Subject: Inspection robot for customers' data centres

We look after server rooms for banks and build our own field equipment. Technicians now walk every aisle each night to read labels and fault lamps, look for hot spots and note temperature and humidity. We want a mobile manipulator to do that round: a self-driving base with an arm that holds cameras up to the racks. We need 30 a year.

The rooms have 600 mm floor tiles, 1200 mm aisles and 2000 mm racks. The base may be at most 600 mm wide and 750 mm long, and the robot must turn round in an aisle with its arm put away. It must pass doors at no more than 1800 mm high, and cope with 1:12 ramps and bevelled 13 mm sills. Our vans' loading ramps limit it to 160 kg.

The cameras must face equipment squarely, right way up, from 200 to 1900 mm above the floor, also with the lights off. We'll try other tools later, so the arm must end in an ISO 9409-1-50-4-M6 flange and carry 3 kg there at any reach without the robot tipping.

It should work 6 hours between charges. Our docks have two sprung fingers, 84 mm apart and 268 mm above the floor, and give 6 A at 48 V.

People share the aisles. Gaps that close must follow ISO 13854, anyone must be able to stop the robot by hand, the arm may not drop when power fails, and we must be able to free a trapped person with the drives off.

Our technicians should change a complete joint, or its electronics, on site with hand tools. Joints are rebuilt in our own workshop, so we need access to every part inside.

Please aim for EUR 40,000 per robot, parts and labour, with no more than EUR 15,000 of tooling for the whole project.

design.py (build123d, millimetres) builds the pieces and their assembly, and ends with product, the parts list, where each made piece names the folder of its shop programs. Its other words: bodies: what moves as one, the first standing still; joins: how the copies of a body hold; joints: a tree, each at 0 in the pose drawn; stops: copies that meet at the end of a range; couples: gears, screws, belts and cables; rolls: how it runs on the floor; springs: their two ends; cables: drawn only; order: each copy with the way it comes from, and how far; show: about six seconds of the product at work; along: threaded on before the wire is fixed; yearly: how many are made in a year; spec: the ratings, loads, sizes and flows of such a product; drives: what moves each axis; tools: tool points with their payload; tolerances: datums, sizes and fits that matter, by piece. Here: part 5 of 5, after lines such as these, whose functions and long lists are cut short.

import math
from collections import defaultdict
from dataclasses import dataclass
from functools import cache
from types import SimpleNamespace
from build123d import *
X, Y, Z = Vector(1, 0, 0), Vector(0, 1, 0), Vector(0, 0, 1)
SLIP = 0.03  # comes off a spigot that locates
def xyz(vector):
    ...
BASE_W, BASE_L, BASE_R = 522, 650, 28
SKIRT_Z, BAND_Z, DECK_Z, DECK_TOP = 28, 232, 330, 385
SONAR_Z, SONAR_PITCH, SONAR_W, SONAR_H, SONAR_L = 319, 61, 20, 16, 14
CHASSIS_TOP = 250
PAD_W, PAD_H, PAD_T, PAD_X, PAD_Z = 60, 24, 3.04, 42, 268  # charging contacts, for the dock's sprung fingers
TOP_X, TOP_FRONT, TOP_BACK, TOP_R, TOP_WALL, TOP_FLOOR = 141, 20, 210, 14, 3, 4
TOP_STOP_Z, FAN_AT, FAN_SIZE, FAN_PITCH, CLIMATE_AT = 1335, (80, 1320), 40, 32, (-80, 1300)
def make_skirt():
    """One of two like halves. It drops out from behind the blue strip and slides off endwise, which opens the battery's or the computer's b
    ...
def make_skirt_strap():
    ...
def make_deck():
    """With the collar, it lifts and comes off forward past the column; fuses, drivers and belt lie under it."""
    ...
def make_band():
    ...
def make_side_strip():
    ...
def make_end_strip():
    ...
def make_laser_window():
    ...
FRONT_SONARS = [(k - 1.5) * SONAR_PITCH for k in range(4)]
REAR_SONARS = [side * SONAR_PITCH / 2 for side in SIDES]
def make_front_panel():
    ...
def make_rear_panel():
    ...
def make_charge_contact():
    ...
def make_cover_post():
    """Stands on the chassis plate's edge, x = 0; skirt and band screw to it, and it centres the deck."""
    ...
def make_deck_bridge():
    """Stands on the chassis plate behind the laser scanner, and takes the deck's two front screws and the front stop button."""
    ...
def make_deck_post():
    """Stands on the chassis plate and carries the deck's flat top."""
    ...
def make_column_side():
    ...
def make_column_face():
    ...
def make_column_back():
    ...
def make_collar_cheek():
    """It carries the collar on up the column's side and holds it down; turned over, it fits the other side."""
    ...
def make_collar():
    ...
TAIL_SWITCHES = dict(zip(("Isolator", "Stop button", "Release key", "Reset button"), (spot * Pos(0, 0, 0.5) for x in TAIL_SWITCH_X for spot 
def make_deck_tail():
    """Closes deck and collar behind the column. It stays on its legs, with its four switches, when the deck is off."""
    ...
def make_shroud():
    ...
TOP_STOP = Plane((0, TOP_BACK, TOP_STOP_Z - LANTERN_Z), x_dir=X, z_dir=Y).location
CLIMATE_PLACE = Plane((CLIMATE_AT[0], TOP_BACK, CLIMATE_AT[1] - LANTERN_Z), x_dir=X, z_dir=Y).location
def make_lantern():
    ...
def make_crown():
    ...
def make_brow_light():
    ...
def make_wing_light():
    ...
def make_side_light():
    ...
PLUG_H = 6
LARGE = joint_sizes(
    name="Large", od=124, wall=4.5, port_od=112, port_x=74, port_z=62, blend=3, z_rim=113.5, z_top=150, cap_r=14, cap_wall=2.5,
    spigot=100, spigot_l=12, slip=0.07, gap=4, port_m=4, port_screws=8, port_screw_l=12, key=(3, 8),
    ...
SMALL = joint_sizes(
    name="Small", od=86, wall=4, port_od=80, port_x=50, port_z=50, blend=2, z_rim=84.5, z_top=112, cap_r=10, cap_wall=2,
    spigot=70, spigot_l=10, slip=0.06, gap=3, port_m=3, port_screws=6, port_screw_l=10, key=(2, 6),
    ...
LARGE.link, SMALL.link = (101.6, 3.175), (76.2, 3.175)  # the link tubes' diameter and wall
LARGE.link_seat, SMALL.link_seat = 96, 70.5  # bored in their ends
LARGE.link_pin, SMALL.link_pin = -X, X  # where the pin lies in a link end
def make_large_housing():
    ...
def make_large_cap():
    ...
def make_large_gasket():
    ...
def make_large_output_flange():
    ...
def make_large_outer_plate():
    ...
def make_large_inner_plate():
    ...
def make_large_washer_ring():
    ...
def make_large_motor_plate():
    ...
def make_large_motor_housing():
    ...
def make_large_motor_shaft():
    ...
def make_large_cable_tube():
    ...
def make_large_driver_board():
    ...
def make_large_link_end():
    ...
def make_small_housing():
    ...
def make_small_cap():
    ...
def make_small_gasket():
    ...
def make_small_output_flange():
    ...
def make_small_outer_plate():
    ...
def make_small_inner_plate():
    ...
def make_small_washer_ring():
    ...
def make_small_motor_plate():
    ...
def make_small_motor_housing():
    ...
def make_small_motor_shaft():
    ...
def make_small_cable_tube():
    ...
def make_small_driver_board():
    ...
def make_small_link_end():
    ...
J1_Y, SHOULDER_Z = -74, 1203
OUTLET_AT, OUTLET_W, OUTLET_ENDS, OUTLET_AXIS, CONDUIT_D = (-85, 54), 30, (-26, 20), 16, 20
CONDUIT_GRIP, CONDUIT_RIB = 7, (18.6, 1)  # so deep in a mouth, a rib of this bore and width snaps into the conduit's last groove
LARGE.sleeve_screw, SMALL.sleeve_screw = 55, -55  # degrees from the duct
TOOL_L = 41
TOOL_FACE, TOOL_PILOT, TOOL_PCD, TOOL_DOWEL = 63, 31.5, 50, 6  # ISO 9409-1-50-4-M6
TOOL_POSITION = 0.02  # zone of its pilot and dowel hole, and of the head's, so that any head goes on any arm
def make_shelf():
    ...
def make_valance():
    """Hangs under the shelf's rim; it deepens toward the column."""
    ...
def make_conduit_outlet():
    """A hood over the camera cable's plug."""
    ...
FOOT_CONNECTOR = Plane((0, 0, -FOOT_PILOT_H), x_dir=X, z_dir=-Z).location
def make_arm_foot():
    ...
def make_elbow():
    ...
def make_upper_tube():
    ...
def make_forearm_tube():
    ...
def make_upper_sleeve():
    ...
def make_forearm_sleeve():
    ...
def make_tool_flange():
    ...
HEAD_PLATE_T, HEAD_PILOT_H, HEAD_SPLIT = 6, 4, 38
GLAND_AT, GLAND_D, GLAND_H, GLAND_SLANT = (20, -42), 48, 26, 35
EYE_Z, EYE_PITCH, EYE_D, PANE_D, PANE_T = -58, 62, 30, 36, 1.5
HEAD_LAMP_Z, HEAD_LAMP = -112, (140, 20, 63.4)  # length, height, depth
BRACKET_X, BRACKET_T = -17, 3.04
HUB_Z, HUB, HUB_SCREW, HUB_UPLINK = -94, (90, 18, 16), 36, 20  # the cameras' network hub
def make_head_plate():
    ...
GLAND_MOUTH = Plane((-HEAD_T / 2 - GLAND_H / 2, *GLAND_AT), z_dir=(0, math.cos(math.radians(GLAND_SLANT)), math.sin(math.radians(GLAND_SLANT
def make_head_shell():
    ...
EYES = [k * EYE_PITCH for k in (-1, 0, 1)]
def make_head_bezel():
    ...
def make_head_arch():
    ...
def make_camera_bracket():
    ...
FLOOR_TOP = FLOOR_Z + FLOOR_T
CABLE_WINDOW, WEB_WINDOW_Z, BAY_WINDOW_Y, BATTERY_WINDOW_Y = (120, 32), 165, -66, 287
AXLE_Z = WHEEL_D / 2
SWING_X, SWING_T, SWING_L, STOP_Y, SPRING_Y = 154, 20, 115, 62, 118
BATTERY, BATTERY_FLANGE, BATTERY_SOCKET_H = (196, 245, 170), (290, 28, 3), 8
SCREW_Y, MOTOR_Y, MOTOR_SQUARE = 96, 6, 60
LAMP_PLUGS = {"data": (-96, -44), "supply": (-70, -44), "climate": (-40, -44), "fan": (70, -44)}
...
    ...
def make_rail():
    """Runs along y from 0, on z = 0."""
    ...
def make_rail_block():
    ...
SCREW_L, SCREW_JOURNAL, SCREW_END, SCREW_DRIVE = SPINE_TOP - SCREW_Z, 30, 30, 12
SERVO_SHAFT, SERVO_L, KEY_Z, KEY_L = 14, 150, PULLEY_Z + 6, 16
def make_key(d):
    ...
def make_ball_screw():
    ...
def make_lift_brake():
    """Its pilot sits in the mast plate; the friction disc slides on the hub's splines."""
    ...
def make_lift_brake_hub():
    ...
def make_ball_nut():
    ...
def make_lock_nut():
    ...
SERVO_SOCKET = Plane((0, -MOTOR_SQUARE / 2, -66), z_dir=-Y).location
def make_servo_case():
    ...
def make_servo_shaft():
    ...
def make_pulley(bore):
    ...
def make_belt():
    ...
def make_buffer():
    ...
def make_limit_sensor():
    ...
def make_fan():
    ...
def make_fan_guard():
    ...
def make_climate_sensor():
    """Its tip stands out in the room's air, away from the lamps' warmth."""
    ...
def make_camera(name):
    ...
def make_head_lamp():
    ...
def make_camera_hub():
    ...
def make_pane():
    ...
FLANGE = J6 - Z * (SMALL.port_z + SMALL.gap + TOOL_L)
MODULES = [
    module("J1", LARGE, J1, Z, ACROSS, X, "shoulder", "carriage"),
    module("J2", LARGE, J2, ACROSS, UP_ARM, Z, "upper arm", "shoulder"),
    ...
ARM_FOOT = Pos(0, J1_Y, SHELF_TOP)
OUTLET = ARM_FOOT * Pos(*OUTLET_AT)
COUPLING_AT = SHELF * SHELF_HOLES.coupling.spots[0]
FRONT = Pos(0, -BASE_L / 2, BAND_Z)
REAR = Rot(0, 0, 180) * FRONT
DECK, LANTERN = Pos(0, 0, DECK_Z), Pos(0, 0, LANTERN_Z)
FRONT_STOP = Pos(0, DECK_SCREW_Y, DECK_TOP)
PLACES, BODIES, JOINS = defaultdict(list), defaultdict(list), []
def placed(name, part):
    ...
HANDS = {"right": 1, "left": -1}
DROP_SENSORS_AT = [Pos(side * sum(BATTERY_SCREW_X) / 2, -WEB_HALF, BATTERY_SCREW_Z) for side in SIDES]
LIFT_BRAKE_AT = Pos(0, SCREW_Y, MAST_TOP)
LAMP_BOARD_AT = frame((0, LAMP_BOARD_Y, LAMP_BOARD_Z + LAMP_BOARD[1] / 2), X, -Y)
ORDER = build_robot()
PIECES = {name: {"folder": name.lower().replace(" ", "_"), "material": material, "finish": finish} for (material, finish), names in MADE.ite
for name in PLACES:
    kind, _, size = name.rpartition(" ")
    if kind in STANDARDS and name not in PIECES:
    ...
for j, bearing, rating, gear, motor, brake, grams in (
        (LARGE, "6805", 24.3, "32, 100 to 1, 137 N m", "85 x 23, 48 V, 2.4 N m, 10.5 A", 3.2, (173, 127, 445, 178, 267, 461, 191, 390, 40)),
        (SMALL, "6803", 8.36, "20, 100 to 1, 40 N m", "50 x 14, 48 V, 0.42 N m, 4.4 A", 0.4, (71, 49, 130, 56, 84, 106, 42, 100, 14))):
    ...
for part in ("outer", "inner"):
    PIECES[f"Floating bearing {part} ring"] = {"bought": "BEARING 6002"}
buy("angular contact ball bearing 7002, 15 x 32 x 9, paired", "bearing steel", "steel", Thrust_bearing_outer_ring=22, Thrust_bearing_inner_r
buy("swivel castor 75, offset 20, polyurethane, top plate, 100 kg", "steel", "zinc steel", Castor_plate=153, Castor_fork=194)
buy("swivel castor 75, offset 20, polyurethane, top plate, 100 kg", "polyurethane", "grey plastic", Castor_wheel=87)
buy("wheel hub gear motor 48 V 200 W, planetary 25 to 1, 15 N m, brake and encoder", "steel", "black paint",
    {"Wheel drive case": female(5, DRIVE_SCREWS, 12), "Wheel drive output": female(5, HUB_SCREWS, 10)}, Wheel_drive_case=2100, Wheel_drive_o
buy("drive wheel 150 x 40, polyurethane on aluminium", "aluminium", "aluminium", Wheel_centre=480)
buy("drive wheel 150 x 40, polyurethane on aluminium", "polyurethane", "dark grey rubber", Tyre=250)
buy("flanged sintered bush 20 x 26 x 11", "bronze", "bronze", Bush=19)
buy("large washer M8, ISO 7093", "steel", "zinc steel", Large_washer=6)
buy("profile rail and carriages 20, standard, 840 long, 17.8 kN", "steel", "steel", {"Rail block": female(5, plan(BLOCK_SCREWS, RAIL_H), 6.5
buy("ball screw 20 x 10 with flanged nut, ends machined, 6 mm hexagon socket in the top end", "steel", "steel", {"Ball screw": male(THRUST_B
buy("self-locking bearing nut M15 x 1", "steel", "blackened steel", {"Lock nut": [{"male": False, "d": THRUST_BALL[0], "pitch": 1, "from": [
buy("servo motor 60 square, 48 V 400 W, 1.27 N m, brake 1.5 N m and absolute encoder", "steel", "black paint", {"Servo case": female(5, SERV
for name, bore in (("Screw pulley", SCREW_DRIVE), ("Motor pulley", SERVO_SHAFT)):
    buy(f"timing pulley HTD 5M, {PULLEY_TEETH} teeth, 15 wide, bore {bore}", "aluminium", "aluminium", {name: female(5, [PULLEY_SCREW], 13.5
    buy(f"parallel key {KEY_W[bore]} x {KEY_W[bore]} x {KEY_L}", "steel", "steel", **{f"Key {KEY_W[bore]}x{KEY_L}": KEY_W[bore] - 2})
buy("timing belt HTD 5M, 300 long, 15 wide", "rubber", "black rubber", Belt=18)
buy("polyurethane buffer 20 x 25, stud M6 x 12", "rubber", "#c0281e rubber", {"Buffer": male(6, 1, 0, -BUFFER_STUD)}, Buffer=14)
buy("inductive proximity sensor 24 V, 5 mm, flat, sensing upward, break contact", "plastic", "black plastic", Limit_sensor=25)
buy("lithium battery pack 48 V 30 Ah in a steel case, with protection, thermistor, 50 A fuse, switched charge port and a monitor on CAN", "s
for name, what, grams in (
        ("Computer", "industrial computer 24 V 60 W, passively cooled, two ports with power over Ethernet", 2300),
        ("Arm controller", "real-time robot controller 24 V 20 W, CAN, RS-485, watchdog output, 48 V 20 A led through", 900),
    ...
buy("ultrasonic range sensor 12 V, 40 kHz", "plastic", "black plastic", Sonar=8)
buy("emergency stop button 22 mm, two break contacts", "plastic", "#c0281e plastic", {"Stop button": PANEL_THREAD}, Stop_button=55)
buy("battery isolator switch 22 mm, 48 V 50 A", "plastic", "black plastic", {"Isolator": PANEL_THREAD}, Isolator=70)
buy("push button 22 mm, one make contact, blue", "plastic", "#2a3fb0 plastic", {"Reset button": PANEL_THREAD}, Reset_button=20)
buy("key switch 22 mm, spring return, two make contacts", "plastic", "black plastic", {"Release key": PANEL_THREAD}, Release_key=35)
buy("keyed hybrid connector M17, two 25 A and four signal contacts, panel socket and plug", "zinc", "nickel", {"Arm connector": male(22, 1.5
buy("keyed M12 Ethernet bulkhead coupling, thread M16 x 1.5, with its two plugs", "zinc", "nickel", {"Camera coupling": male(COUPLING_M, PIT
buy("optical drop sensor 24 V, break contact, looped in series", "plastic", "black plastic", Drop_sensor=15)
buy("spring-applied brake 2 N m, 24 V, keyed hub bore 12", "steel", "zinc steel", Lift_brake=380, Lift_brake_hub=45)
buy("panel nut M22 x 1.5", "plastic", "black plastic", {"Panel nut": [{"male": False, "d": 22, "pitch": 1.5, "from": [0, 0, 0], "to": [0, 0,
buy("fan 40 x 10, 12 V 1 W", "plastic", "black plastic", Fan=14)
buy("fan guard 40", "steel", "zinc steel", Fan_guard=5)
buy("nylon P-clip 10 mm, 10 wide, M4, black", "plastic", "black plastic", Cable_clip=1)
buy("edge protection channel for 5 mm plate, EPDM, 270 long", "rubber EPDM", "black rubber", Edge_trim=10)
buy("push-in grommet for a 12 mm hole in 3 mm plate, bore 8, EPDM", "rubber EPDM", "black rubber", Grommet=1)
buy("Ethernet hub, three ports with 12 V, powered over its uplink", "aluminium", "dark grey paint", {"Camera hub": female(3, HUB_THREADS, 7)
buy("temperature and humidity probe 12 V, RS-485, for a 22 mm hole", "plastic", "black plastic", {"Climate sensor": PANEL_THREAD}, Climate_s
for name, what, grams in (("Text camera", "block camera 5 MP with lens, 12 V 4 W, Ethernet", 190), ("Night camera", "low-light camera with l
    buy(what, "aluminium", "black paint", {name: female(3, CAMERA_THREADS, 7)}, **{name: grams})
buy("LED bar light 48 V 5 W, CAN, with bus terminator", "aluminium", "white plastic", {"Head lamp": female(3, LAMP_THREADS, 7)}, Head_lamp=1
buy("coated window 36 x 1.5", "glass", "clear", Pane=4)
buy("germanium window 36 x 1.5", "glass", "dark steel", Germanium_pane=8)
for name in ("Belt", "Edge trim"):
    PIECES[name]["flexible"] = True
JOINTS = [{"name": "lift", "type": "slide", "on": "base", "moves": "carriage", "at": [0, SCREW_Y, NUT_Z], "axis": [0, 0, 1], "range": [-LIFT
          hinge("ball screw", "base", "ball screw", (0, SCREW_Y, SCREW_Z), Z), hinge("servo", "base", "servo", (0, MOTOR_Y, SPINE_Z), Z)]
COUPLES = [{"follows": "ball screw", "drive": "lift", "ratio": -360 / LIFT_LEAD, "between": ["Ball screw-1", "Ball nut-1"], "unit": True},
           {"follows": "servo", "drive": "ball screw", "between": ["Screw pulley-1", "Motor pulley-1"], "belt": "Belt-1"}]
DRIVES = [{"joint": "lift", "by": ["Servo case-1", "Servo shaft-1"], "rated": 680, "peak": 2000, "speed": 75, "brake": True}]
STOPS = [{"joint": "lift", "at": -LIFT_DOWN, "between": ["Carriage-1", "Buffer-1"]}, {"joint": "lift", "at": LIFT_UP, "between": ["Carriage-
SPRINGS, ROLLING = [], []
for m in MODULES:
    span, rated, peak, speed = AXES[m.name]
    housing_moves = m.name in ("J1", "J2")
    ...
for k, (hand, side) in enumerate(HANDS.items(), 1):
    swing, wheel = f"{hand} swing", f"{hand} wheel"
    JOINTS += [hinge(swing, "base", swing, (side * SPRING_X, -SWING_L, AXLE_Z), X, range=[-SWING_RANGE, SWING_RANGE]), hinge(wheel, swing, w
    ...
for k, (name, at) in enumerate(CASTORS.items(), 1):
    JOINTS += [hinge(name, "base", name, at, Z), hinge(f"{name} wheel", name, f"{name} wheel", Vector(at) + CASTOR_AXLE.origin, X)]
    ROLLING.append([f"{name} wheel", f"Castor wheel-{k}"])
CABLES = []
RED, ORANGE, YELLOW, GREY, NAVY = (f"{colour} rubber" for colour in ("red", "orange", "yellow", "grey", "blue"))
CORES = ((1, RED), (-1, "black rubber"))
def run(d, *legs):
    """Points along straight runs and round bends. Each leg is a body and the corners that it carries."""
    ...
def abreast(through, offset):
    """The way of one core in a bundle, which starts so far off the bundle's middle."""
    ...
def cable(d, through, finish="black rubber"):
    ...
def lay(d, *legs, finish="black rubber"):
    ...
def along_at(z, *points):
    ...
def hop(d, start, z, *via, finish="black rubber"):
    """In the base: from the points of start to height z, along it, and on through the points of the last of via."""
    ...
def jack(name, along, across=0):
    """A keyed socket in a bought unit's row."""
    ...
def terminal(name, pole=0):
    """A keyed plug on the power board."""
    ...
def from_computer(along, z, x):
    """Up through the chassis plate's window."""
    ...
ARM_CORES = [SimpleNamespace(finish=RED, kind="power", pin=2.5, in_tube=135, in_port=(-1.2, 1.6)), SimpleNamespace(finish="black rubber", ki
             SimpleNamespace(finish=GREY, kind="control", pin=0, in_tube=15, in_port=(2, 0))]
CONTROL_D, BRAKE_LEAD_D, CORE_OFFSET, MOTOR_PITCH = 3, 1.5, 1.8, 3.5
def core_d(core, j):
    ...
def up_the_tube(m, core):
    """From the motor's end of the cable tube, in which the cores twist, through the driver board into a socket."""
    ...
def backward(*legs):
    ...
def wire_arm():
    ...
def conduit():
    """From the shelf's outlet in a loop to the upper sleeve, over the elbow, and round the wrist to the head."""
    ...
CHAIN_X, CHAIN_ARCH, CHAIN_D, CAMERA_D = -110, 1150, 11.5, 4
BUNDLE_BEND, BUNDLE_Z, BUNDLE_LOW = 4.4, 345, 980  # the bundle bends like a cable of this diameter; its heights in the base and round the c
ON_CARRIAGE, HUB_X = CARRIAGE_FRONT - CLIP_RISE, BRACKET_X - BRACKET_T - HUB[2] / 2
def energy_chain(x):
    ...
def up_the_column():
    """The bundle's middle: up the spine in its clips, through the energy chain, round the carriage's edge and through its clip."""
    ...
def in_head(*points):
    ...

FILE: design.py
def wire_lift():
    cable(CHAIN_D, energy_chain(CHAIN_X), "black plastic")  # a bought energy chain, R38, whose end links screw to the two brackets and tie its cables
    cable(CONDUIT_D, conduit())  # corrugated, snapped into the outlet and the head; it slides in the sleeves, and draws its slack from the loop at the shelf
    shared, (socket_at,), plug = up_the_column(), jack("Arm controller", -20), (ARM_FOOT * FOOT_CONNECTOR * Pos(0, 0, ARM_CONNECTOR[1])).position
    _, y, z = shared[-1][1]
    to_column = run(BUNDLE_BEND, ("base", socket_at, *along_at(BUNDLE_Z, socket_at, (CHAIN_X, socket_at[1]), (CHAIN_X, 40))))
    to_foot = run(BUNDLE_BEND, ("carriage", (-22, y, z), (0, y, z), (0, J1_Y, z), plug))
    for core, corner in zip(ARM_CORES, ((1, 1), (1, -1), (-1, -1))):
        cable(core_d(core, LARGE), abreast(to_column + shared + to_foot, Vector(corner) * CORE_OFFSET), core.finish)
    camera, under = abreast(shared, (-CORE_OFFSET, 0, CORE_OFFSET)), (COUPLING_AT * Pos(0, 0, CAMERA_COUPLING[1])).position
    (x, start_y, low), (end_x, y, z), start = camera[0][1], camera[-1][1], from_computer(60, 150, -30)
    to_bundle = run(CAMERA_D, ("base", *start, *along_at(low + 6, start[-1], (x, 0)), *along_at(low, (x, 30), (x, start_y - 20))))
    to_shelf = run(CAMERA_D, ("carriage", (end_x + 2, y, z), (-16, y, z), (-16, 4, z), (under.X, under.Y, z), under))
    cable(CAMERA_D, to_bundle + camera + to_shelf, NAVY)
    over = (OUTLET * Pos(0, 0, OUTLET_AXIS)).position
    to_hub = in_head(GLAND_MOUTH.offset(-CONDUIT_GRIP - 1).origin, GLAND_MOUTH.offset(-GLAND_D / 2).origin, (HUB_X, GLAND_AT[0], GLAND_AT[1] - 6), (HUB_X, HUB_UPLINK, HUB_Z + HUB[1] / 2))
    cable(CAMERA_D, run(CAMERA_D, ("carriage", over - X * 7, over - X * 15)) + conduit() + run(CAMERA_D, to_hub), NAVY)
    for k, z in enumerate(SENSOR_Z):
        x, back = SPINE_X + SENSOR_T / 2, SENSOR_Y + 16
        hop(2.5, [(x, back, z), (x, back + 12 + 8 * k, z)], 301 + 4 * k, jack("Lift driver", 33 - 5 * k, -4), finish=GREY)
    servo = (Pos(0, MOTOR_Y, SPINE_Z) * SERVO_SOCKET).position
    hop(9, jack("Lift driver", -8), 344, [(0, BAY_WINDOW_Y, servo.Z), servo], finish=ORANGE)
    brake = (LIFT_BRAKE_AT * Pos(0, LIFT_BRAKE_D / 2, LIFT_BRAKE_H - 10)).position
    down_the_spine(3, [brake, brake + Y * 20], 1, (0, 0), 314, (90, 185), jack("Lift driver", 22, -4), finish=NAVY)


def wire_head():
    lane, third = HUB_X - HUB[2] / 2 - 5, MODULES[-1]
    for y in EYES:
        start = [(HUB_X, math.copysign(HUB[0] / 2, y), HUB_Z), (HUB_X, y, HUB_Z)] if y else [(HUB_X, 0, HUB_Z + HUB[1] / 2)]
        lay(2.5, in_head(*start, (HUB_X, y, EYE_Z), (BRACKET_X, y, EYE_Z)), finish=GREY)
    lay(CONTROL_D, *backward(up_the_tube(third, ARM_CORES[-1])), in_head((0, 0, 20), (0, 0, -20), (lane, 0, -20), (lane, 0, HEAD_LAMP_Z), (BRACKET_X, 0, HEAD_LAMP_Z)), finish=GREY)


def down_the_spine(d, start, side, offset, z, *via, finish):
    """From the lantern, behind the mast plate and through the clips on the spine's back, to a unit in the base. offset: its place in the bundle."""
    x, y = side * TOP_CLIP_X + offset[0], SPINE_BACK + CLIP_RISE + offset[1]
    behind = y + MAST_PLATE[2] - SPINE_BACK
    hop(d, [*start, (x, behind, start[-1].Z), (x, behind, SPINE_TOP - 12), (x, y, SPINE_TOP - 60)], z, *via, finish=finish)


def wire_top():
    plug = lambda name: (LAMP_BOARD_AT * Pos(*LAMP_PLUGS[name], -PLUG_H)).position
    down_the_spine(3, [plug("data"), plug("data") + Y * 30], -1, (-2.5, -1.8), 328, (-100, 185), jack("Arm controller", 46), finish=GREY)
    for (side, finish), supply_z, stop_way in zip(CORES, (296, 294), ((325, (-105, 180)), (324, (-135, 210)))):
        pin, button = plug("supply") + X * side * 1.25, (LANTERN * TOP_STOP * Pos(4 * side, 0, -47)).position
        down_the_spine(2, [pin, pin + Y * 40], -1, (1.5 + 1.1 * side, -2.6), supply_z, jack("Converter 12 V", 36 - 3 * side), finish=finish)
        down_the_spine(2, [button, button - Y * (16 + 3 * side), button + Vector(-36 - 8 * side, -16 - 3 * side, 0)], -1, (0.5 - 1.2 * side, 2.4), *stop_way, jack("Safety relay", 33, 4 * side), finish=YELLOW)
        pin, under = plug("fan") + X * side * 1.25, (FAN_AT[0] + 1.25 * side, TOP_BACK - 9)
        lay(1.5, ("base", pin, pin + Y * 20, pin + Vector(0, 40, 8), (*under, pin.Z + 8), (*under, FAN_AT[1] - FAN_SIZE / 2)), finish=finish)
    probe = (LANTERN * CLIMATE_PLACE * Pos(0, 0, -PANEL_THREAD_L)).position
    lay(3, ("base", plug("climate"), plug("climate") + Y * 20, probe - Y * 40, probe), finish=GREY)


def under_switch(name, across, depth):
    return [xyz((DECK * TAIL_SWITCHES[name] * Pos(across, 0, -depth)).position)]


def on_battery(x):
    return [(x, BATTERY_WINDOW_Y, FLOOR_TOP + BATTERY[2] + BATTERY_SOCKET_H)]


def wire_supplies():
    """The leads between the units are tied into bundles; the ties aren't drawn"""
    hop(5, on_battery(10), 282, under_switch("Isolator", -5, 44), finish=RED)
    hop(5, under_switch("Isolator", 5, 44), 319, (160, 125), (10, -70), terminal("battery", 1), finish=RED)
    hop(5, on_battery(-10), 297, (115, 200), terminal("battery", -1))
    for side, finish in CORES:
        contact = (side * (PAD_X + PAD_W / 2 - 10), BASE_L / 2 - 13, PAD_Z)
        lay(3.5, ("base", contact, *along_at(PAD_Z, (contact[0], BATTERY_WINDOW_Y), *on_battery(32 * side)), *on_battery(32 * side)), finish=finish)
    hop(5, terminal("contactor", 1), 329, jack("Contactor", 20), finish=RED)
    hop(5, jack("Contactor", -20), 329, jack("Second contactor", -20), finish=RED)
    hop(5, jack("Second contactor", 20), 329, terminal("contactor", -1), finish=RED)
    hop(7, terminal("wheels"), 316, jack("Wheel driver", -36), finish=RED)
    hop(6, terminal("lift"), 327, jack("Lift driver", -30), finish=RED)
    hop(7, terminal("arm"), 341, jack("Arm controller", -66), finish=RED)
    hop(6, terminal("chopper"), 319, jack("Brake chopper", -16), finish=RED)
    hop(4, terminal("12 V"), 335, (100, 100), jack("Converter 12 V", -36), finish=RED)
    hop(4, terminal("24 V"), 301, (-100, 90), jack("Converter 24 V", 38), finish=RED)
    hop(4, from_computer(80, 134, -50), 302, (-95, 105), jack("Converter 24 V", 24), finish=RED)
    hop(3, jack("Converter 24 V", 12), 327, jack("Arm controller", 70), finish=RED)
    hop(3, jack("Converter 24 V", 0), 354, (-125, 135), jack("Safety relay", 24, -4), finish=RED)
    hop(3, jack("Converter 24 V", -20), 329, (150, 165), jack("Wheel driver", 30, 4), finish=RED)
    hop(3, jack("Converter 24 V", -32), 306, (95, 185), jack("Lift driver", 30, 4), finish=RED)
    hop(3, jack("Converter 12 V", -20), 297, jack("Radio", 16), finish=RED)


def wire_wheels():
    for (hand, side), z in zip(HANDS.items(), (319, 340)):
        x, start, window = side * (SWING_X + DRIVE_SOCKET.position.Z), jack("Wheel driver", 8 * side - 6), (16 * side, BAY_WINDOW_Y)
        lay(8, ("base", *start, *along_at(z, *start, window), (*window, WEB_WINDOW_Z)), (f"{hand} swing", (x, 0, WEB_WINDOW_Z), (x, 0, AXLE_Z + DRIVE_SOCKET.position.Y)), finish=ORANGE)


def on_scanner(side):
    return [(24 * side, -241, CHASSIS_TOP + 16)]


def wire_data():
    hop(4, from_computer(70, 142, -40), 336, jack("Arm controller", -40), finish=NAVY)
    hop(4, from_computer(40, 142, 46), 310, jack("Radio", -16), finish=NAVY)
    hop(4, from_computer(20, 150, 34), 298, on_scanner(1), finish=NAVY)
    hop(3, jack("Arm controller", 10), 359, jack("Wheel driver", 20), finish=GREY)
    hop(3, jack("Wheel driver", 39), 323, jack("Lift driver", -19), finish=GREY)
    hop(3, on_battery(-21), 331, (-95, 195), jack("Arm controller", 58), finish=GREY)
    back = lambda at, x, depth=0: xyz((at * Pos(x, SONAR_L + 4 + depth, SONAR_Z - BAND_Z)).position)
    for at, sonars in ((FRONT, FRONT_SONARS), (REAR, REAR_SONARS[::-1])):
        for a, b in zip(sonars, sonars[1:]):
            lay(2, ("base", back(at, a + 4), back(at, a + 4, 8), back(at, b - 4, 8), back(at, b - 4)), finish=GREY)
    chain_end = lambda at, x: [back(at, x + math.copysign(4, x), depth) for depth in (0, 10)]
    hop(2, chain_end(FRONT, FRONT_SONARS[0]), 335, jack("Arm controller", -86), finish=GREY)
    hop(2, chain_end(REAR, REAR_SONARS[0]), 334, jack("Arm controller", 86), finish=GREY)
    hop(2, chain_end(FRONT, FRONT_SONARS[-1]), 350, (115, 130), jack("Converter 12 V", -6), finish=RED)
    hop(2, chain_end(REAR, REAR_SONARS[-1]), 334, jack("Converter 12 V", 10), finish=RED)


def wire_safety():
    relay = lambda along, across: jack("Safety relay", along, across)
    hop(2, under_switch("Stop button", 4, 47), 327, (-215, 40), (-215, -150), relay(15, 4), finish=YELLOW)
    hop(2, under_switch("Stop button", -4, 47), 325, (-220, 135), (-225, -160), relay(15, -4), finish=YELLOW)
    for across, *way in ((4, (-66, -205), relay(-17, 4)), (-4, relay(-27.5, 4))):  # behind and before the deck bridge's leg
        hop(2, [xyz((FRONT_STOP * Pos(0, across, -47)).position)], 324, *way, finish=YELLOW)
    hop(2, under_switch("Reset button", 4, SHORT_SWITCH), 331, (-115, 150), (-90, -30), relay(7.5, -4), finish=YELLOW)
    hop(2, under_switch("Reset button", -4, SHORT_SWITCH), 339, (-225, -35), relay(4.5, -4), finish=YELLOW)
    hop(2, under_switch("Release key", 4, SHORT_SWITCH), 347, (-120, 195), (-215, -50), relay(-1.5, -4), finish=YELLOW)
    hop(2, under_switch("Release key", -4, SHORT_SWITCH), 344, (-195, 110), (-225, -260), relay(-4.5, -4), finish=YELLOW)
    hop(3, on_scanner(-1), 327, relay(-33, 4), finish=YELLOW)
    right, left = ((place * Pos(0, -8, -11)).position for place in DROP_SENSORS_AT)
    half = X * DROP_SENSOR[0] / 2
    lay(2.5, ("base", right - half, left + half), finish=YELLOW)
    hop(2.5, [left - half, left - 2 * half, left - 2 * half + Vector(0, -10, 50)], 326, relay(-33, -4), finish=YELLOW)
    hop(4, relay(-12, 4), 339, (105, -235), jack("Contactor", 0), finish=YELLOW)
    hop(4, relay(-22, 4), 331, jack("Second contactor", 0), finish=YELLOW)
    hop(4, relay(6, 4), 347, terminal("relay"), finish=YELLOW)
    hop(4, relay(24, 4), 331, (-185, -135), jack("Arm controller", -77), finish=YELLOW)
    hop(4, relay(-3, 4), 331, jack("Wheel driver", -26), finish=YELLOW)
    hop(4, relay(-12, -4), 355, jack("Lift driver", 10), finish=YELLOW)


for wire in (wire_arm, wire_lift, wire_head, wire_top, wire_supplies, wire_wheels, wire_data, wire_safety):
    wire()

if __name__ == "__main__":
    assembly = Compound(children=[
        *placed("Floor plate", make_floor_plate()),  # Floor plate
        *placed("Web", make_web()),  # Web
        *placed("Swing stop", make_swing_stop()),  # Swing stop
        *placed("Castor bracket", make_castor_bracket()),  # Castor bracket
        *placed("Castor plate", make_castor_plate()),  # Castor plate
        *placed("Castor fork", make_castor_fork()),  # Castor fork
        *placed("Castor wheel", make_castor_wheel()),  # Castor wheel
        *placed("Edge trim", make_edge_trim()),  # Edge trim
        *placed("Pivot", make_pivot()),  # Pivot
        *placed("Swing arm", make_swing_arm()),  # Swing arm
        *placed("Bush", make_bush()),  # Bush
        *placed("Wheel drive case", make_wheel_drive_case()),  # Wheel drive case
        *placed("Wheel drive output", make_wheel_drive_output()),  # Wheel drive output
        *placed("Spring seat", make_spring_seat()),  # Spring seat
        *placed("Wheel spring", make_wheel_spring()),  # Wheel spring
        *placed("Spring post", make_spring_post()),  # Spring post
        *placed("Large washer", make_large_washer()),  # Large washer
        *placed("Wheel centre", make_wheel_centre()),  # Wheel centre
        *placed("Tyre", make_wheel_tyre()),  # Tyre
        *placed("Chassis plate", make_chassis_plate()),  # Chassis plate
        *placed("Arm controller", make_unit("Arm controller")),  # Arm controller
        *placed("Wheel driver", make_unit("Wheel driver")),  # Wheel driver
        *placed("Lift driver", make_unit("Lift driver")),  # Lift driver
        *placed("Safety relay", make_unit("Safety relay")),  # Safety relay
        *placed("Contactor", make_unit("Contactor")),  # Contactor
        *placed("Brake chopper", make_unit("Brake chopper")),  # Brake chopper
        *placed("Converter 24 V", make_unit("Converter 24 V")),  # Converter 24 V
        *placed("Converter 12 V", make_unit("Converter 12 V")),  # Converter 12 V
        *placed("Radio", make_unit("Radio")),  # Radio
        *placed("Laser scanner", make_unit("Laser scanner")),  # Laser scanner
        *placed("Power board", make_power_board()),  # Power board
        *placed("Spine", make_spine()),  # Spine
        *placed("Rail", make_rail()),  # Rail
        *placed("Rail block", make_rail_block()),  # Rail block
        *placed("Ball screw", make_ball_screw()),  # Ball screw
        *placed("Ball nut", make_ball_nut()),  # Ball nut
        *placed("Nut bracket", make_nut_bracket()),  # Nut bracket
        *placed("Thrust block", make_thrust_block()),  # Thrust block
        *placed("Thrust bearing outer ring", make_outer_ring(THRUST_BALL, THRUST_RACE)),  # Thrust bearing outer ring
        *placed("Thrust bearing inner ring", make_inner_ring(THRUST_BALL, THRUST_RACE)),  # Thrust bearing inner ring
        *placed("Thrust cover", make_thrust_cover()),  # Thrust cover
        *placed("Lock nut", make_lock_nut()),  # Lock nut
        *placed("Key 4x16", make_key(SCREW_DRIVE)),  # Key 4x16
        *placed("Screw pulley", make_pulley(SCREW_DRIVE)),  # Screw pulley
        *placed("Mast plate", make_mast_plate()),  # Mast plate
        *placed("Floating bearing outer ring", make_outer_ring(THRUST_BALL, THRUST_RACE)),  # Floating bearing outer ring
        *placed("Floating bearing inner ring", make_inner_ring(THRUST_BALL, THRUST_RACE)),  # Floating bearing inner ring
        *placed("Lift brake", make_lift_brake()),  # Lift brake
        *placed("Lift brake hub", make_lift_brake_hub()),  # Lift brake hub
        *placed("Column foot", make_column_foot()),  # Column foot
        *placed("Servo case", make_servo_case()),  # Servo case
        *placed("Servo shaft", make_servo_shaft()),  # Servo shaft
        *placed("Servo plate", make_servo_plate()),  # Servo plate
        *placed("Key 5x16", make_key(SERVO_SHAFT)),  # Key 5x16
        *placed("Motor pulley", make_pulley(SERVO_SHAFT)),  # Motor pulley
        *placed("Belt", make_belt()),  # Belt
        *placed("Sill", make_sill()),  # Sill
        *placed("Buffer", make_buffer()),  # Buffer
        *placed("Baffle", make_baffle()),  # Baffle
        *placed("Belt guard", make_belt_guard()),  # Belt guard
        *placed("Cable clip", make_cable_clip()),  # Cable clip
        *placed("Limit sensor", make_limit_sensor()),  # Limit sensor
        *placed("Chain bracket", make_chain_bracket()),  # Chain bracket
        *placed("Computer", make_unit("Computer")),  # Computer
        *placed("Battery", make_battery()),  # Battery

        *placed("Drop sensor", make_drop_sensor()),  # Drop sensor
        *placed("Carriage", make_carriage()),  # Carriage
        *placed("Neck", make_neck()),  # Neck
        *placed("Neck cover", make_neck_cover()),  # Neck cover
        *placed("Limit flag", make_limit_flag()),  # Limit flag
        *placed("Shelf", make_shelf()),  # Shelf
        *placed("Camera coupling", make_camera_coupling()),  # Camera coupling
        *placed("Conduit outlet", make_conduit_outlet()),  # Conduit outlet
        *placed("Valance", make_valance()),  # Valance
        *placed("Large housing", make_large_housing()),  # Large housing
        *placed("Large output bearing outer ring", make_cross_outer(LARGE)),  # Large output bearing outer ring
        *placed("Large output bearing inner ring", make_cross_inner(LARGE)),  # Large output bearing inner ring
        *placed("Large outer plate", make_large_outer_plate()),  # Large outer plate
        *placed("Large output seal", make_seal(*LARGE.out_seal)),  # Large output seal
        *placed("Large output flange", make_large_output_flange()),  # Large output flange
        *placed("Large inner plate", make_large_inner_plate()),  # Large inner plate
        *placed("Large flexspline", make_flexspline(LARGE)),  # Large flexspline
        *placed("Large washer ring", make_large_washer_ring()),  # Large washer ring
        *placed("Large cable tube", make_large_cable_tube()),  # Large cable tube
        *placed("Large V-ring", make_v_ring(LARGE)),  # Large V-ring
        *placed("Large circular spline", make_circular_spline(LARGE)),  # Large circular spline
        *placed("Large motor plate", make_large_motor_plate()),  # Large motor plate
        *placed("Large input seal", make_seal(*LARGE.in_seal)),  # Large input seal
        *placed("Large motor bearing outer ring", make_outer_ring(LARGE.ball, LARGE.race)),  # Large motor bearing outer ring
        *placed("Large motor bearing inner ring", make_inner_ring(LARGE.ball, LARGE.race)),  # Large motor bearing inner ring
        *placed("Large motor shaft", make_large_motor_shaft()),  # Large motor shaft
        *placed("Large rotor", make_rotor(LARGE)),  # Large rotor
        *placed("Large guide bush", make_guide_bush(LARGE)),  # Large guide bush
        *placed("Large wave generator", make_wave_generator(LARGE)),  # Large wave generator
        *placed("Large motor housing", make_large_motor_housing()),  # Large motor housing
        *placed("Large stator", make_stator(LARGE)),  # Large stator
        *placed("Large brake", make_brake(LARGE)),  # Large brake
        *placed("Large brake hub", make_brake_hub(LARGE)),  # Large brake hub
        *placed("Large motor encoder ring", make_motor_ring(LARGE)),  # Large motor encoder ring
        *placed("Large output encoder ring", make_output_ring(LARGE)),  # Large output encoder ring
        *placed("Large driver board", make_large_driver_board()),  # Large driver board
        *placed("Small housing", make_small_housing()),  # Small housing
        *placed("Small output bearing outer ring", make_cross_outer(SMALL)),  # Small output bearing outer ring
        *placed("Small output bearing inner ring", make_cross_inner(SMALL)),  # Small output bearing inner ring
        *placed("Small outer plate", make_small_outer_plate()),  # Small outer plate
        *placed("Small output seal", make_seal(*SMALL.out_seal)),  # Small output seal
        *placed("Small output flange", make_small_output_flange()),  # Small output flange
        *placed("Small inner plate", make_small_inner_plate()),  # Small inner plate
        *placed("Small flexspline", make_flexspline(SMALL)),  # Small flexspline
        *placed("Small washer ring", make_small_washer_ring()),  # Small washer ring
        *placed("Small cable tube", make_small_cable_tube()),  # Small cable tube
        *placed("Small V-ring", make_v_ring(SMALL)),  # Small V-ring
        *placed("Small circular spline", make_circular_spline(SMALL)),  # Small circular spline
        *placed("Small motor plate", make_small_motor_plate()),  # Small motor plate
        *placed("Small input seal", make_seal(*SMALL.in_seal)),  # Small input seal
        *placed("Small motor bearing outer ring", make_outer_ring(SMALL.ball, SMALL.race)),  # Small motor bearing outer ring
        *placed("Small motor bearing inner ring", make_inner_ring(SMALL.ball, SMALL.race)),  # Small motor bearing inner ring
        *placed("Small motor shaft", make_small_motor_shaft()),  # Small motor shaft
        *placed("Small rotor", make_rotor(SMALL)),  # Small rotor
        *placed("Small guide bush", make_guide_bush(SMALL)),  # Small guide bush
        *placed("Small wave generator", make_wave_generator(SMALL)),  # Small wave generator
        *placed("Small motor housing", make_small_motor_housing()),  # Small motor housing
        *placed("Small stator", make_stator(SMALL)),  # Small stator
        *placed("Small brake", make_brake(SMALL)),  # Small brake
        *placed("Small brake hub", make_brake_hub(SMALL)),  # Small brake hub
        *placed("Small motor encoder ring", make_motor_ring(SMALL)),  # Small motor encoder ring
        *placed("Small output encoder ring", make_output_ring(SMALL)),  # Small output encoder ring
        *placed("Small driver board", make_small_driver_board()),  # Small driver board
        *placed("Upper tube", make_upper_tube()),  # Upper tube
        *placed("Upper sleeve", make_upper_sleeve()),  # Upper sleeve
        *placed("Large link end", make_large_link_end()),  # Large link end
        *placed("Arm foot", make_arm_foot()),  # Arm foot
        *placed("Arm connector", make_arm_connector()),  # Arm connector
        *placed("Forearm tube", make_forearm_tube()),  # Forearm tube
        *placed("Forearm sleeve", make_forearm_sleeve()),  # Forearm sleeve
        *placed("Small link end", make_small_link_end()),  # Small link end
        *placed("Elbow", make_elbow()),  # Elbow
        *placed("Head plate", make_head_plate()),  # Head plate
        *placed("Grommet", make_grommet()),  # Grommet
        *placed("Tool flange", make_tool_flange()),  # Tool flange
        *placed("Camera bracket", make_camera_bracket()),  # Camera bracket
        *placed("Camera hub", make_camera_hub()),  # Camera hub
        *placed("Text camera", make_camera("Text camera")),  # Text camera
        *placed("Night camera", make_camera("Night camera")),  # Night camera
        *placed("Thermal camera", make_camera("Thermal camera")),  # Thermal camera
        *placed("Head lamp", make_head_lamp()),  # Head lamp
        *placed("Head shell", make_head_shell()),  # Head shell
        *placed("Head arch", make_head_arch()),  # Head arch
        *placed("Head bezel", make_head_bezel()),  # Head bezel
        *placed("Pane", make_pane()),  # Pane
        *placed("Germanium pane", make_pane()),  # Germanium pane
        *placed("Large gasket", make_large_gasket()),  # Large gasket
        *placed("Large cap", make_large_cap()),  # Large cap
        *placed("Small gasket", make_small_gasket()),  # Small gasket
        *placed("Small cap", make_small_cap()),  # Small cap
        *placed("Column side", make_column_side()),  # Column side
        *placed("Column face", make_column_face()),  # Column face
        *placed("Column back", make_column_back()),  # Column back
        *placed("Shroud", make_shroud()),  # Shroud
        *placed("Lantern", make_lantern()),  # Lantern
        *placed("Brow light", make_brow_light()),  # Brow light
        *placed("Wing light", make_wing_light()),  # Wing light
        *placed("Side light", make_side_light()),  # Side light
        *placed("Fan", make_fan()),  # Fan
        *placed("Fan guard", make_fan_guard()),  # Fan guard
        *placed("Climate sensor", make_climate_sensor()),  # Climate sensor
        *placed("Stop button", make_stop_button()),  # Stop button
        *placed("Panel nut", make_panel_nut()),  # Panel nut
        *placed("Lamp board", make_lamp_board()),  # Lamp board
        *placed("Crown", make_crown()),  # Crown
        *placed("Cover post", make_cover_post()),  # Cover post
        *placed("Deck bridge", make_deck_bridge()),  # Deck bridge
        *placed("Deck post", make_deck_post()),  # Deck post
        *placed("Front panel", make_front_panel()),  # Front panel
        *placed("Sonar", make_sonar()),  # Sonar
        *placed("End strip", make_end_strip()),  # End strip
        *placed("Rear panel", make_rear_panel()),  # Rear panel
        *placed("Laser window", make_laser_window()),  # Laser window
        *placed("Charge contact", make_charge_contact()),  # Charge contact
        *placed("Band", make_band()),  # Band
        *placed("Side strip", make_side_strip()),  # Side strip
        *placed("Deck tail", make_deck_tail()),  # Deck tail
        *placed("Isolator", make_isolator()),  # Isolator
        *placed("Release key", make_release_key()),  # Release key
        *placed("Reset button", make_reset_button()),  # Reset button
        *placed("Deck", make_deck()),  # Deck
        *placed("Collar", make_collar()),  # Collar
        *placed("Collar cheek", make_collar_cheek()),  # Collar cheek
        *placed("Skirt", make_skirt()),  # Skirt
        *placed("Skirt strap", make_skirt_strap()),  # Skirt strap
        *placed("Button screw M3x6", make_button_screw(3, 6)),  # Button screw M3x6
        *placed("Button screw M3x20", make_button_screw(3, 20)),  # Button screw M3x20
        *placed("Button screw M4x6", make_button_screw(4, 6)),  # Button screw M4x6
        *placed("Button screw M4x8", make_button_screw(4, 8)),  # Button screw M4x8
        *placed("Button screw M4x10", make_button_screw(4, 10)),  # Button screw M4x10
        *placed("Button screw M4x12", make_button_screw(4, 12)),  # Button screw M4x12
        *placed("Button screw M5x10", make_button_screw(5, 10)),  # Button screw M5x10
        *placed("Button screw M5x12", make_button_screw(5, 12)),  # Button screw M5x12
        *placed("Cap screw M3x6", make_cap_screw(3, 6)),  # Cap screw M3x6
        *placed("Cap screw M3x8", make_cap_screw(3, 8)),  # Cap screw M3x8
        *placed("Cap screw M3x14", make_cap_screw(3, 14)),  # Cap screw M3x14
        *placed("Cap screw M3x16", make_cap_screw(3, 16)),  # Cap screw M3x16
        *placed("Cap screw M3x20", make_cap_screw(3, 20)),  # Cap screw M3x20
        *placed("Cap screw M3x25", make_cap_screw(3, 25)),  # Cap screw M3x25
        *placed("Cap screw M4x6", make_cap_screw(4, 6)),  # Cap screw M4x6
        *placed("Cap screw M4x8", make_cap_screw(4, 8)),  # Cap screw M4x8
        *placed("Cap screw M4x10", make_cap_screw(4, 10)),  # Cap screw M4x10
        *placed("Cap screw M4x16", make_cap_screw(4, 16)),  # Cap screw M4x16
        *placed("Cap screw M4x35", make_cap_screw(4, 35)),  # Cap screw M4x35
        *placed("Cap screw M5x12", make_cap_screw(5, 12)),  # Cap screw M5x12
        *placed("Cap screw M5x16", make_cap_screw(5, 16)),  # Cap screw M5x16
        *placed("Cap screw M5x20", make_cap_screw(5, 20)),  # Cap screw M5x20
        *placed("Cap screw M5x30", make_cap_screw(5, 30)),  # Cap screw M5x30
        *placed("Cap screw M5x35", make_cap_screw(5, 35)),  # Cap screw M5x35
        *placed("Cap screw M6x16", make_cap_screw(6, 16)),  # Cap screw M6x16
        *placed("Cap screw M6x20", make_cap_screw(6, 20)),  # Cap screw M6x20
        *placed("Cap screw M6x25", make_cap_screw(6, 25)),  # Cap screw M6x25
        *placed("Cap screw M8x16", make_cap_screw(8, 16)),  # Cap screw M8x16
        *placed("Cap screw M8x20", make_cap_screw(8, 20)),  # Cap screw M8x20
        *placed("Cap screw M8x25", make_cap_screw(8, 25)),  # Cap screw M8x25
        *placed("Cap screw M8x40", make_cap_screw(8, 40)),  # Cap screw M8x40
        *placed("Cap screw M8x70", make_cap_screw(8, 70)),  # Cap screw M8x70
        *placed("Dowel 2x6", make_dowel(2, 6)),  # Dowel 2x6
        *placed("Dowel 3x8", make_dowel(3, 8)),  # Dowel 3x8
        *placed("Dowel 4x8", make_dowel(4, 8)),  # Dowel 4x8
        *placed("Dowel 4x14", make_dowel(4, 14)),  # Dowel 4x14
        *placed("Dowel 6x12", make_dowel(6, 12)),  # Dowel 6x12
        *placed("Dowel 6x20", make_dowel(6, 20)),  # Dowel 6x20
        *placed("Dowel 8x20", make_dowel(8, 20)),  # Dowel 8x20
        *placed("Nut M3", make_nut(3)),  # Nut M3
        *placed("Nut M4", make_nut(4)),  # Nut M4
        *placed("Nut M6", make_nut(6)),  # Nut M6
        *placed("Nut M8", make_nut(8)),  # Nut M8
        *placed("Set screw M5x6", make_set_screw(5, 6)),  # Set screw M5x6
        *placed("Standoff M3x6", make_standoff(3, 6)),  # Standoff M3x6
        *placed("Standoff M3x8", make_standoff(3, 8)),  # Standoff M3x8
        *placed("Standoff M3x10", make_standoff(3, 10)),  # Standoff M3x10
        *placed("Standoff M5x20", make_standoff(5, 20)),  # Standoff M5x20
        *placed("Standoff M5x40", make_standoff(5, 40)),  # Standoff M5x40
        *placed("Sunk screw M3x10", make_sunk_screw(3, 10)),  # Sunk screw M3x10
        *placed("Sunk screw M4x12", make_sunk_screw(4, 12)),  # Sunk screw M4x12
        *placed("Sunk screw M4x16", make_sunk_screw(4, 16)),  # Sunk screw M4x16
        *placed("Tapping screw 3.5x13", make_tapping_screw(3.5, 13)),  # Tapping screw 3.5x13
        *placed("Tapping screw 3.5x16", make_tapping_screw(3.5, 16)),  # Tapping screw 3.5x16
        *placed("Tapping screw 3.5x25", make_tapping_screw(3.5, 25)),  # Tapping screw 3.5x25
    ])

product = {
    "name": "Data centre inspection robot",
    "yearly": 30,
    "pieces": PIECES,
    "bodies": BODIES,
    "joins": JOINS,
    "joints": JOINTS,
    "couples": COUPLES,
    "stops": STOPS,
    "springs": SPRINGS,
    "tolerances": {
        "together": [["Chassis plate", "Column foot"], ["Carriage", "Neck"], ["Large output flange", "Large inner plate"], ["Small output flange", "Small inner plate"]],  # their dowel holes are reamed as pairs, and marked
        **{name: {"features": [{"at": [TOOL_PILOT / 2 - play / 2, 0, pilot_z], "position": TOOL_POSITION}, {"at": [TOOL_PCD / 2, 0, dowel_z], "position": TOOL_POSITION}]}
           for name, play, pilot_z, dowel_z in (("Head plate", SLIP, HEAD_PILOT_H / 2, -HEAD_PLATE_T / 2), ("Tool flange", 0, TOOL_L - 5, TOOL_L - 5))}},
    "drives": DRIVES,
    "tools": [{"on": "Tool flange-1", "at": xyz(FLANGE), "payload_kg": 3}],
    "rolls": {"along": [0, -1, 0], "wheels": ROLLING},
    # Rails
    #   48 V, 50 A fuse in the pack: battery, through the isolator, to the power board. The rear contacts go straight to the pack's charge port, which is
    #     dead until the dock is sensed, and takes 6 A; the pack's monitor reports on CAN, and sends the robot home with a fifth of its charge left.
    #   48 V switched, two contactors in series, closed once 22 ohm have charged the drives: wheel driver (20 A fuse), lift driver (15 A), brake chopper (15 A)
    #     and, by way of the arm controller, the arm (20 A). Chopper, surge diode and capacitors are on this side, and take what the motors feed back.
    #   48 V AUX (2 A fuse), through the safety relay's delayed contacts: logic, gate drive and brake of each joint, 1.1 A, and the head lamp.
    #   24 V, 8 A converter (5 A fuse): computer with laser scanner and cameras 3.2 A, arm controller 1 A, safety relay with contactor coils and drop sensors 0.8 A,
    #     logic, brakes and limit sensors of the wheel and lift drivers 1.8 A.
    #   12 V, 8 A converter (5 A fuse): radio 0.5 A, sonars 0.2 A, lamp board 0.5 A with fan and climate probe.
    # Loads; where one cable is drawn, it has cores for supply and return
    #   J1 to J6: each motor (10.5 A or 4.4 A; 21 A or 12 A for a moment) and 48 V brake on its joint's driver board, by three orange leads and a blue one; both
    #     encoder rings are read by chips under that board. A red and a black core (2.5 mm2; 1.5 from the elbow on) and a grey cable with AUX and CAN run from the
    #     arm controller, which holds the arm's draw to 19 A, through the energy chain and the foot's connector, and from board to board. The grey one goes on
    #     through J6 to the head lamp, which ends the bus. The cores are fine-stranded, and take a joint's turn as twist along its cable tube.
    #   Wheel motors with brakes and encoders: wheel driver, orange cables. Lift motor with brake and encoder, screw brake and both limit sensors: lift driver.
    #   Cameras: hub in the head, grey cables. Hub: computer, data and power in one blue cable through the energy chain, the shelf's coupling and the conduit.
    #   Laser scanner and radio: computer, blue cables. Sonars: arm controller, two grey chains. Drives (CAN), lamp board and climate probe (RS-485): arm controller.
    # Stopping, yellow cables
    #   All three stop buttons, the scanner's near field, the drop sensors and the controller's watchdog go to the safety relay. The drives brake for 0.5 s; then it
    #     opens both contactors, AUX and the drivers' safe torque off, and all brakes close. It resets by the blue button only, if both mirror contacts have closed.
    #   While the release key is held, the brakes of arm and wheels are open with the contactors off and the windings shorted: the arm sinks slowly, and the robot
    #     can be pushed. The lift's two brakes stay shut; a 6 mm T-handle key through the crown turns its screw against them.
    #   It patrols at 0.4 m/s, and turns before it drives; it backs only onto its dock. For its last 120 above the sill the lift creeps, with its force held to 140 N.
    "cables": CABLES,
    "order": ORDER,
    "show": [
        {"move": {"roll": 400}, "seconds": 1.2},
        {"light": True, "seconds": 0.3},
        {"move": {"lift": 40, "J1": 20, "J2": 14, "J3": 60, "J4": 74, "J6": -20}, "seconds": 1.5},
        {"move": {"lift": -420, "J1": 10, "J2": -20, "J3": 35, "J4": 15, "J5": 25, "J6": -10}, "seconds": 2},
        {"move": {"lift": 0, "J1": 0, "J2": 0, "J3": 0, "J4": 0, "J5": 0, "J6": 0}, "seconds": 1.5}],
    "spec": {"grams": 128000, "volts": 48, "run_hours": 6,
             "work": [{"drive": "lift", "by": "motor", "out": "lift", "travel": LIFT_UP + LIFT_DOWN, "newtons": 30, "rated": 680}]}}
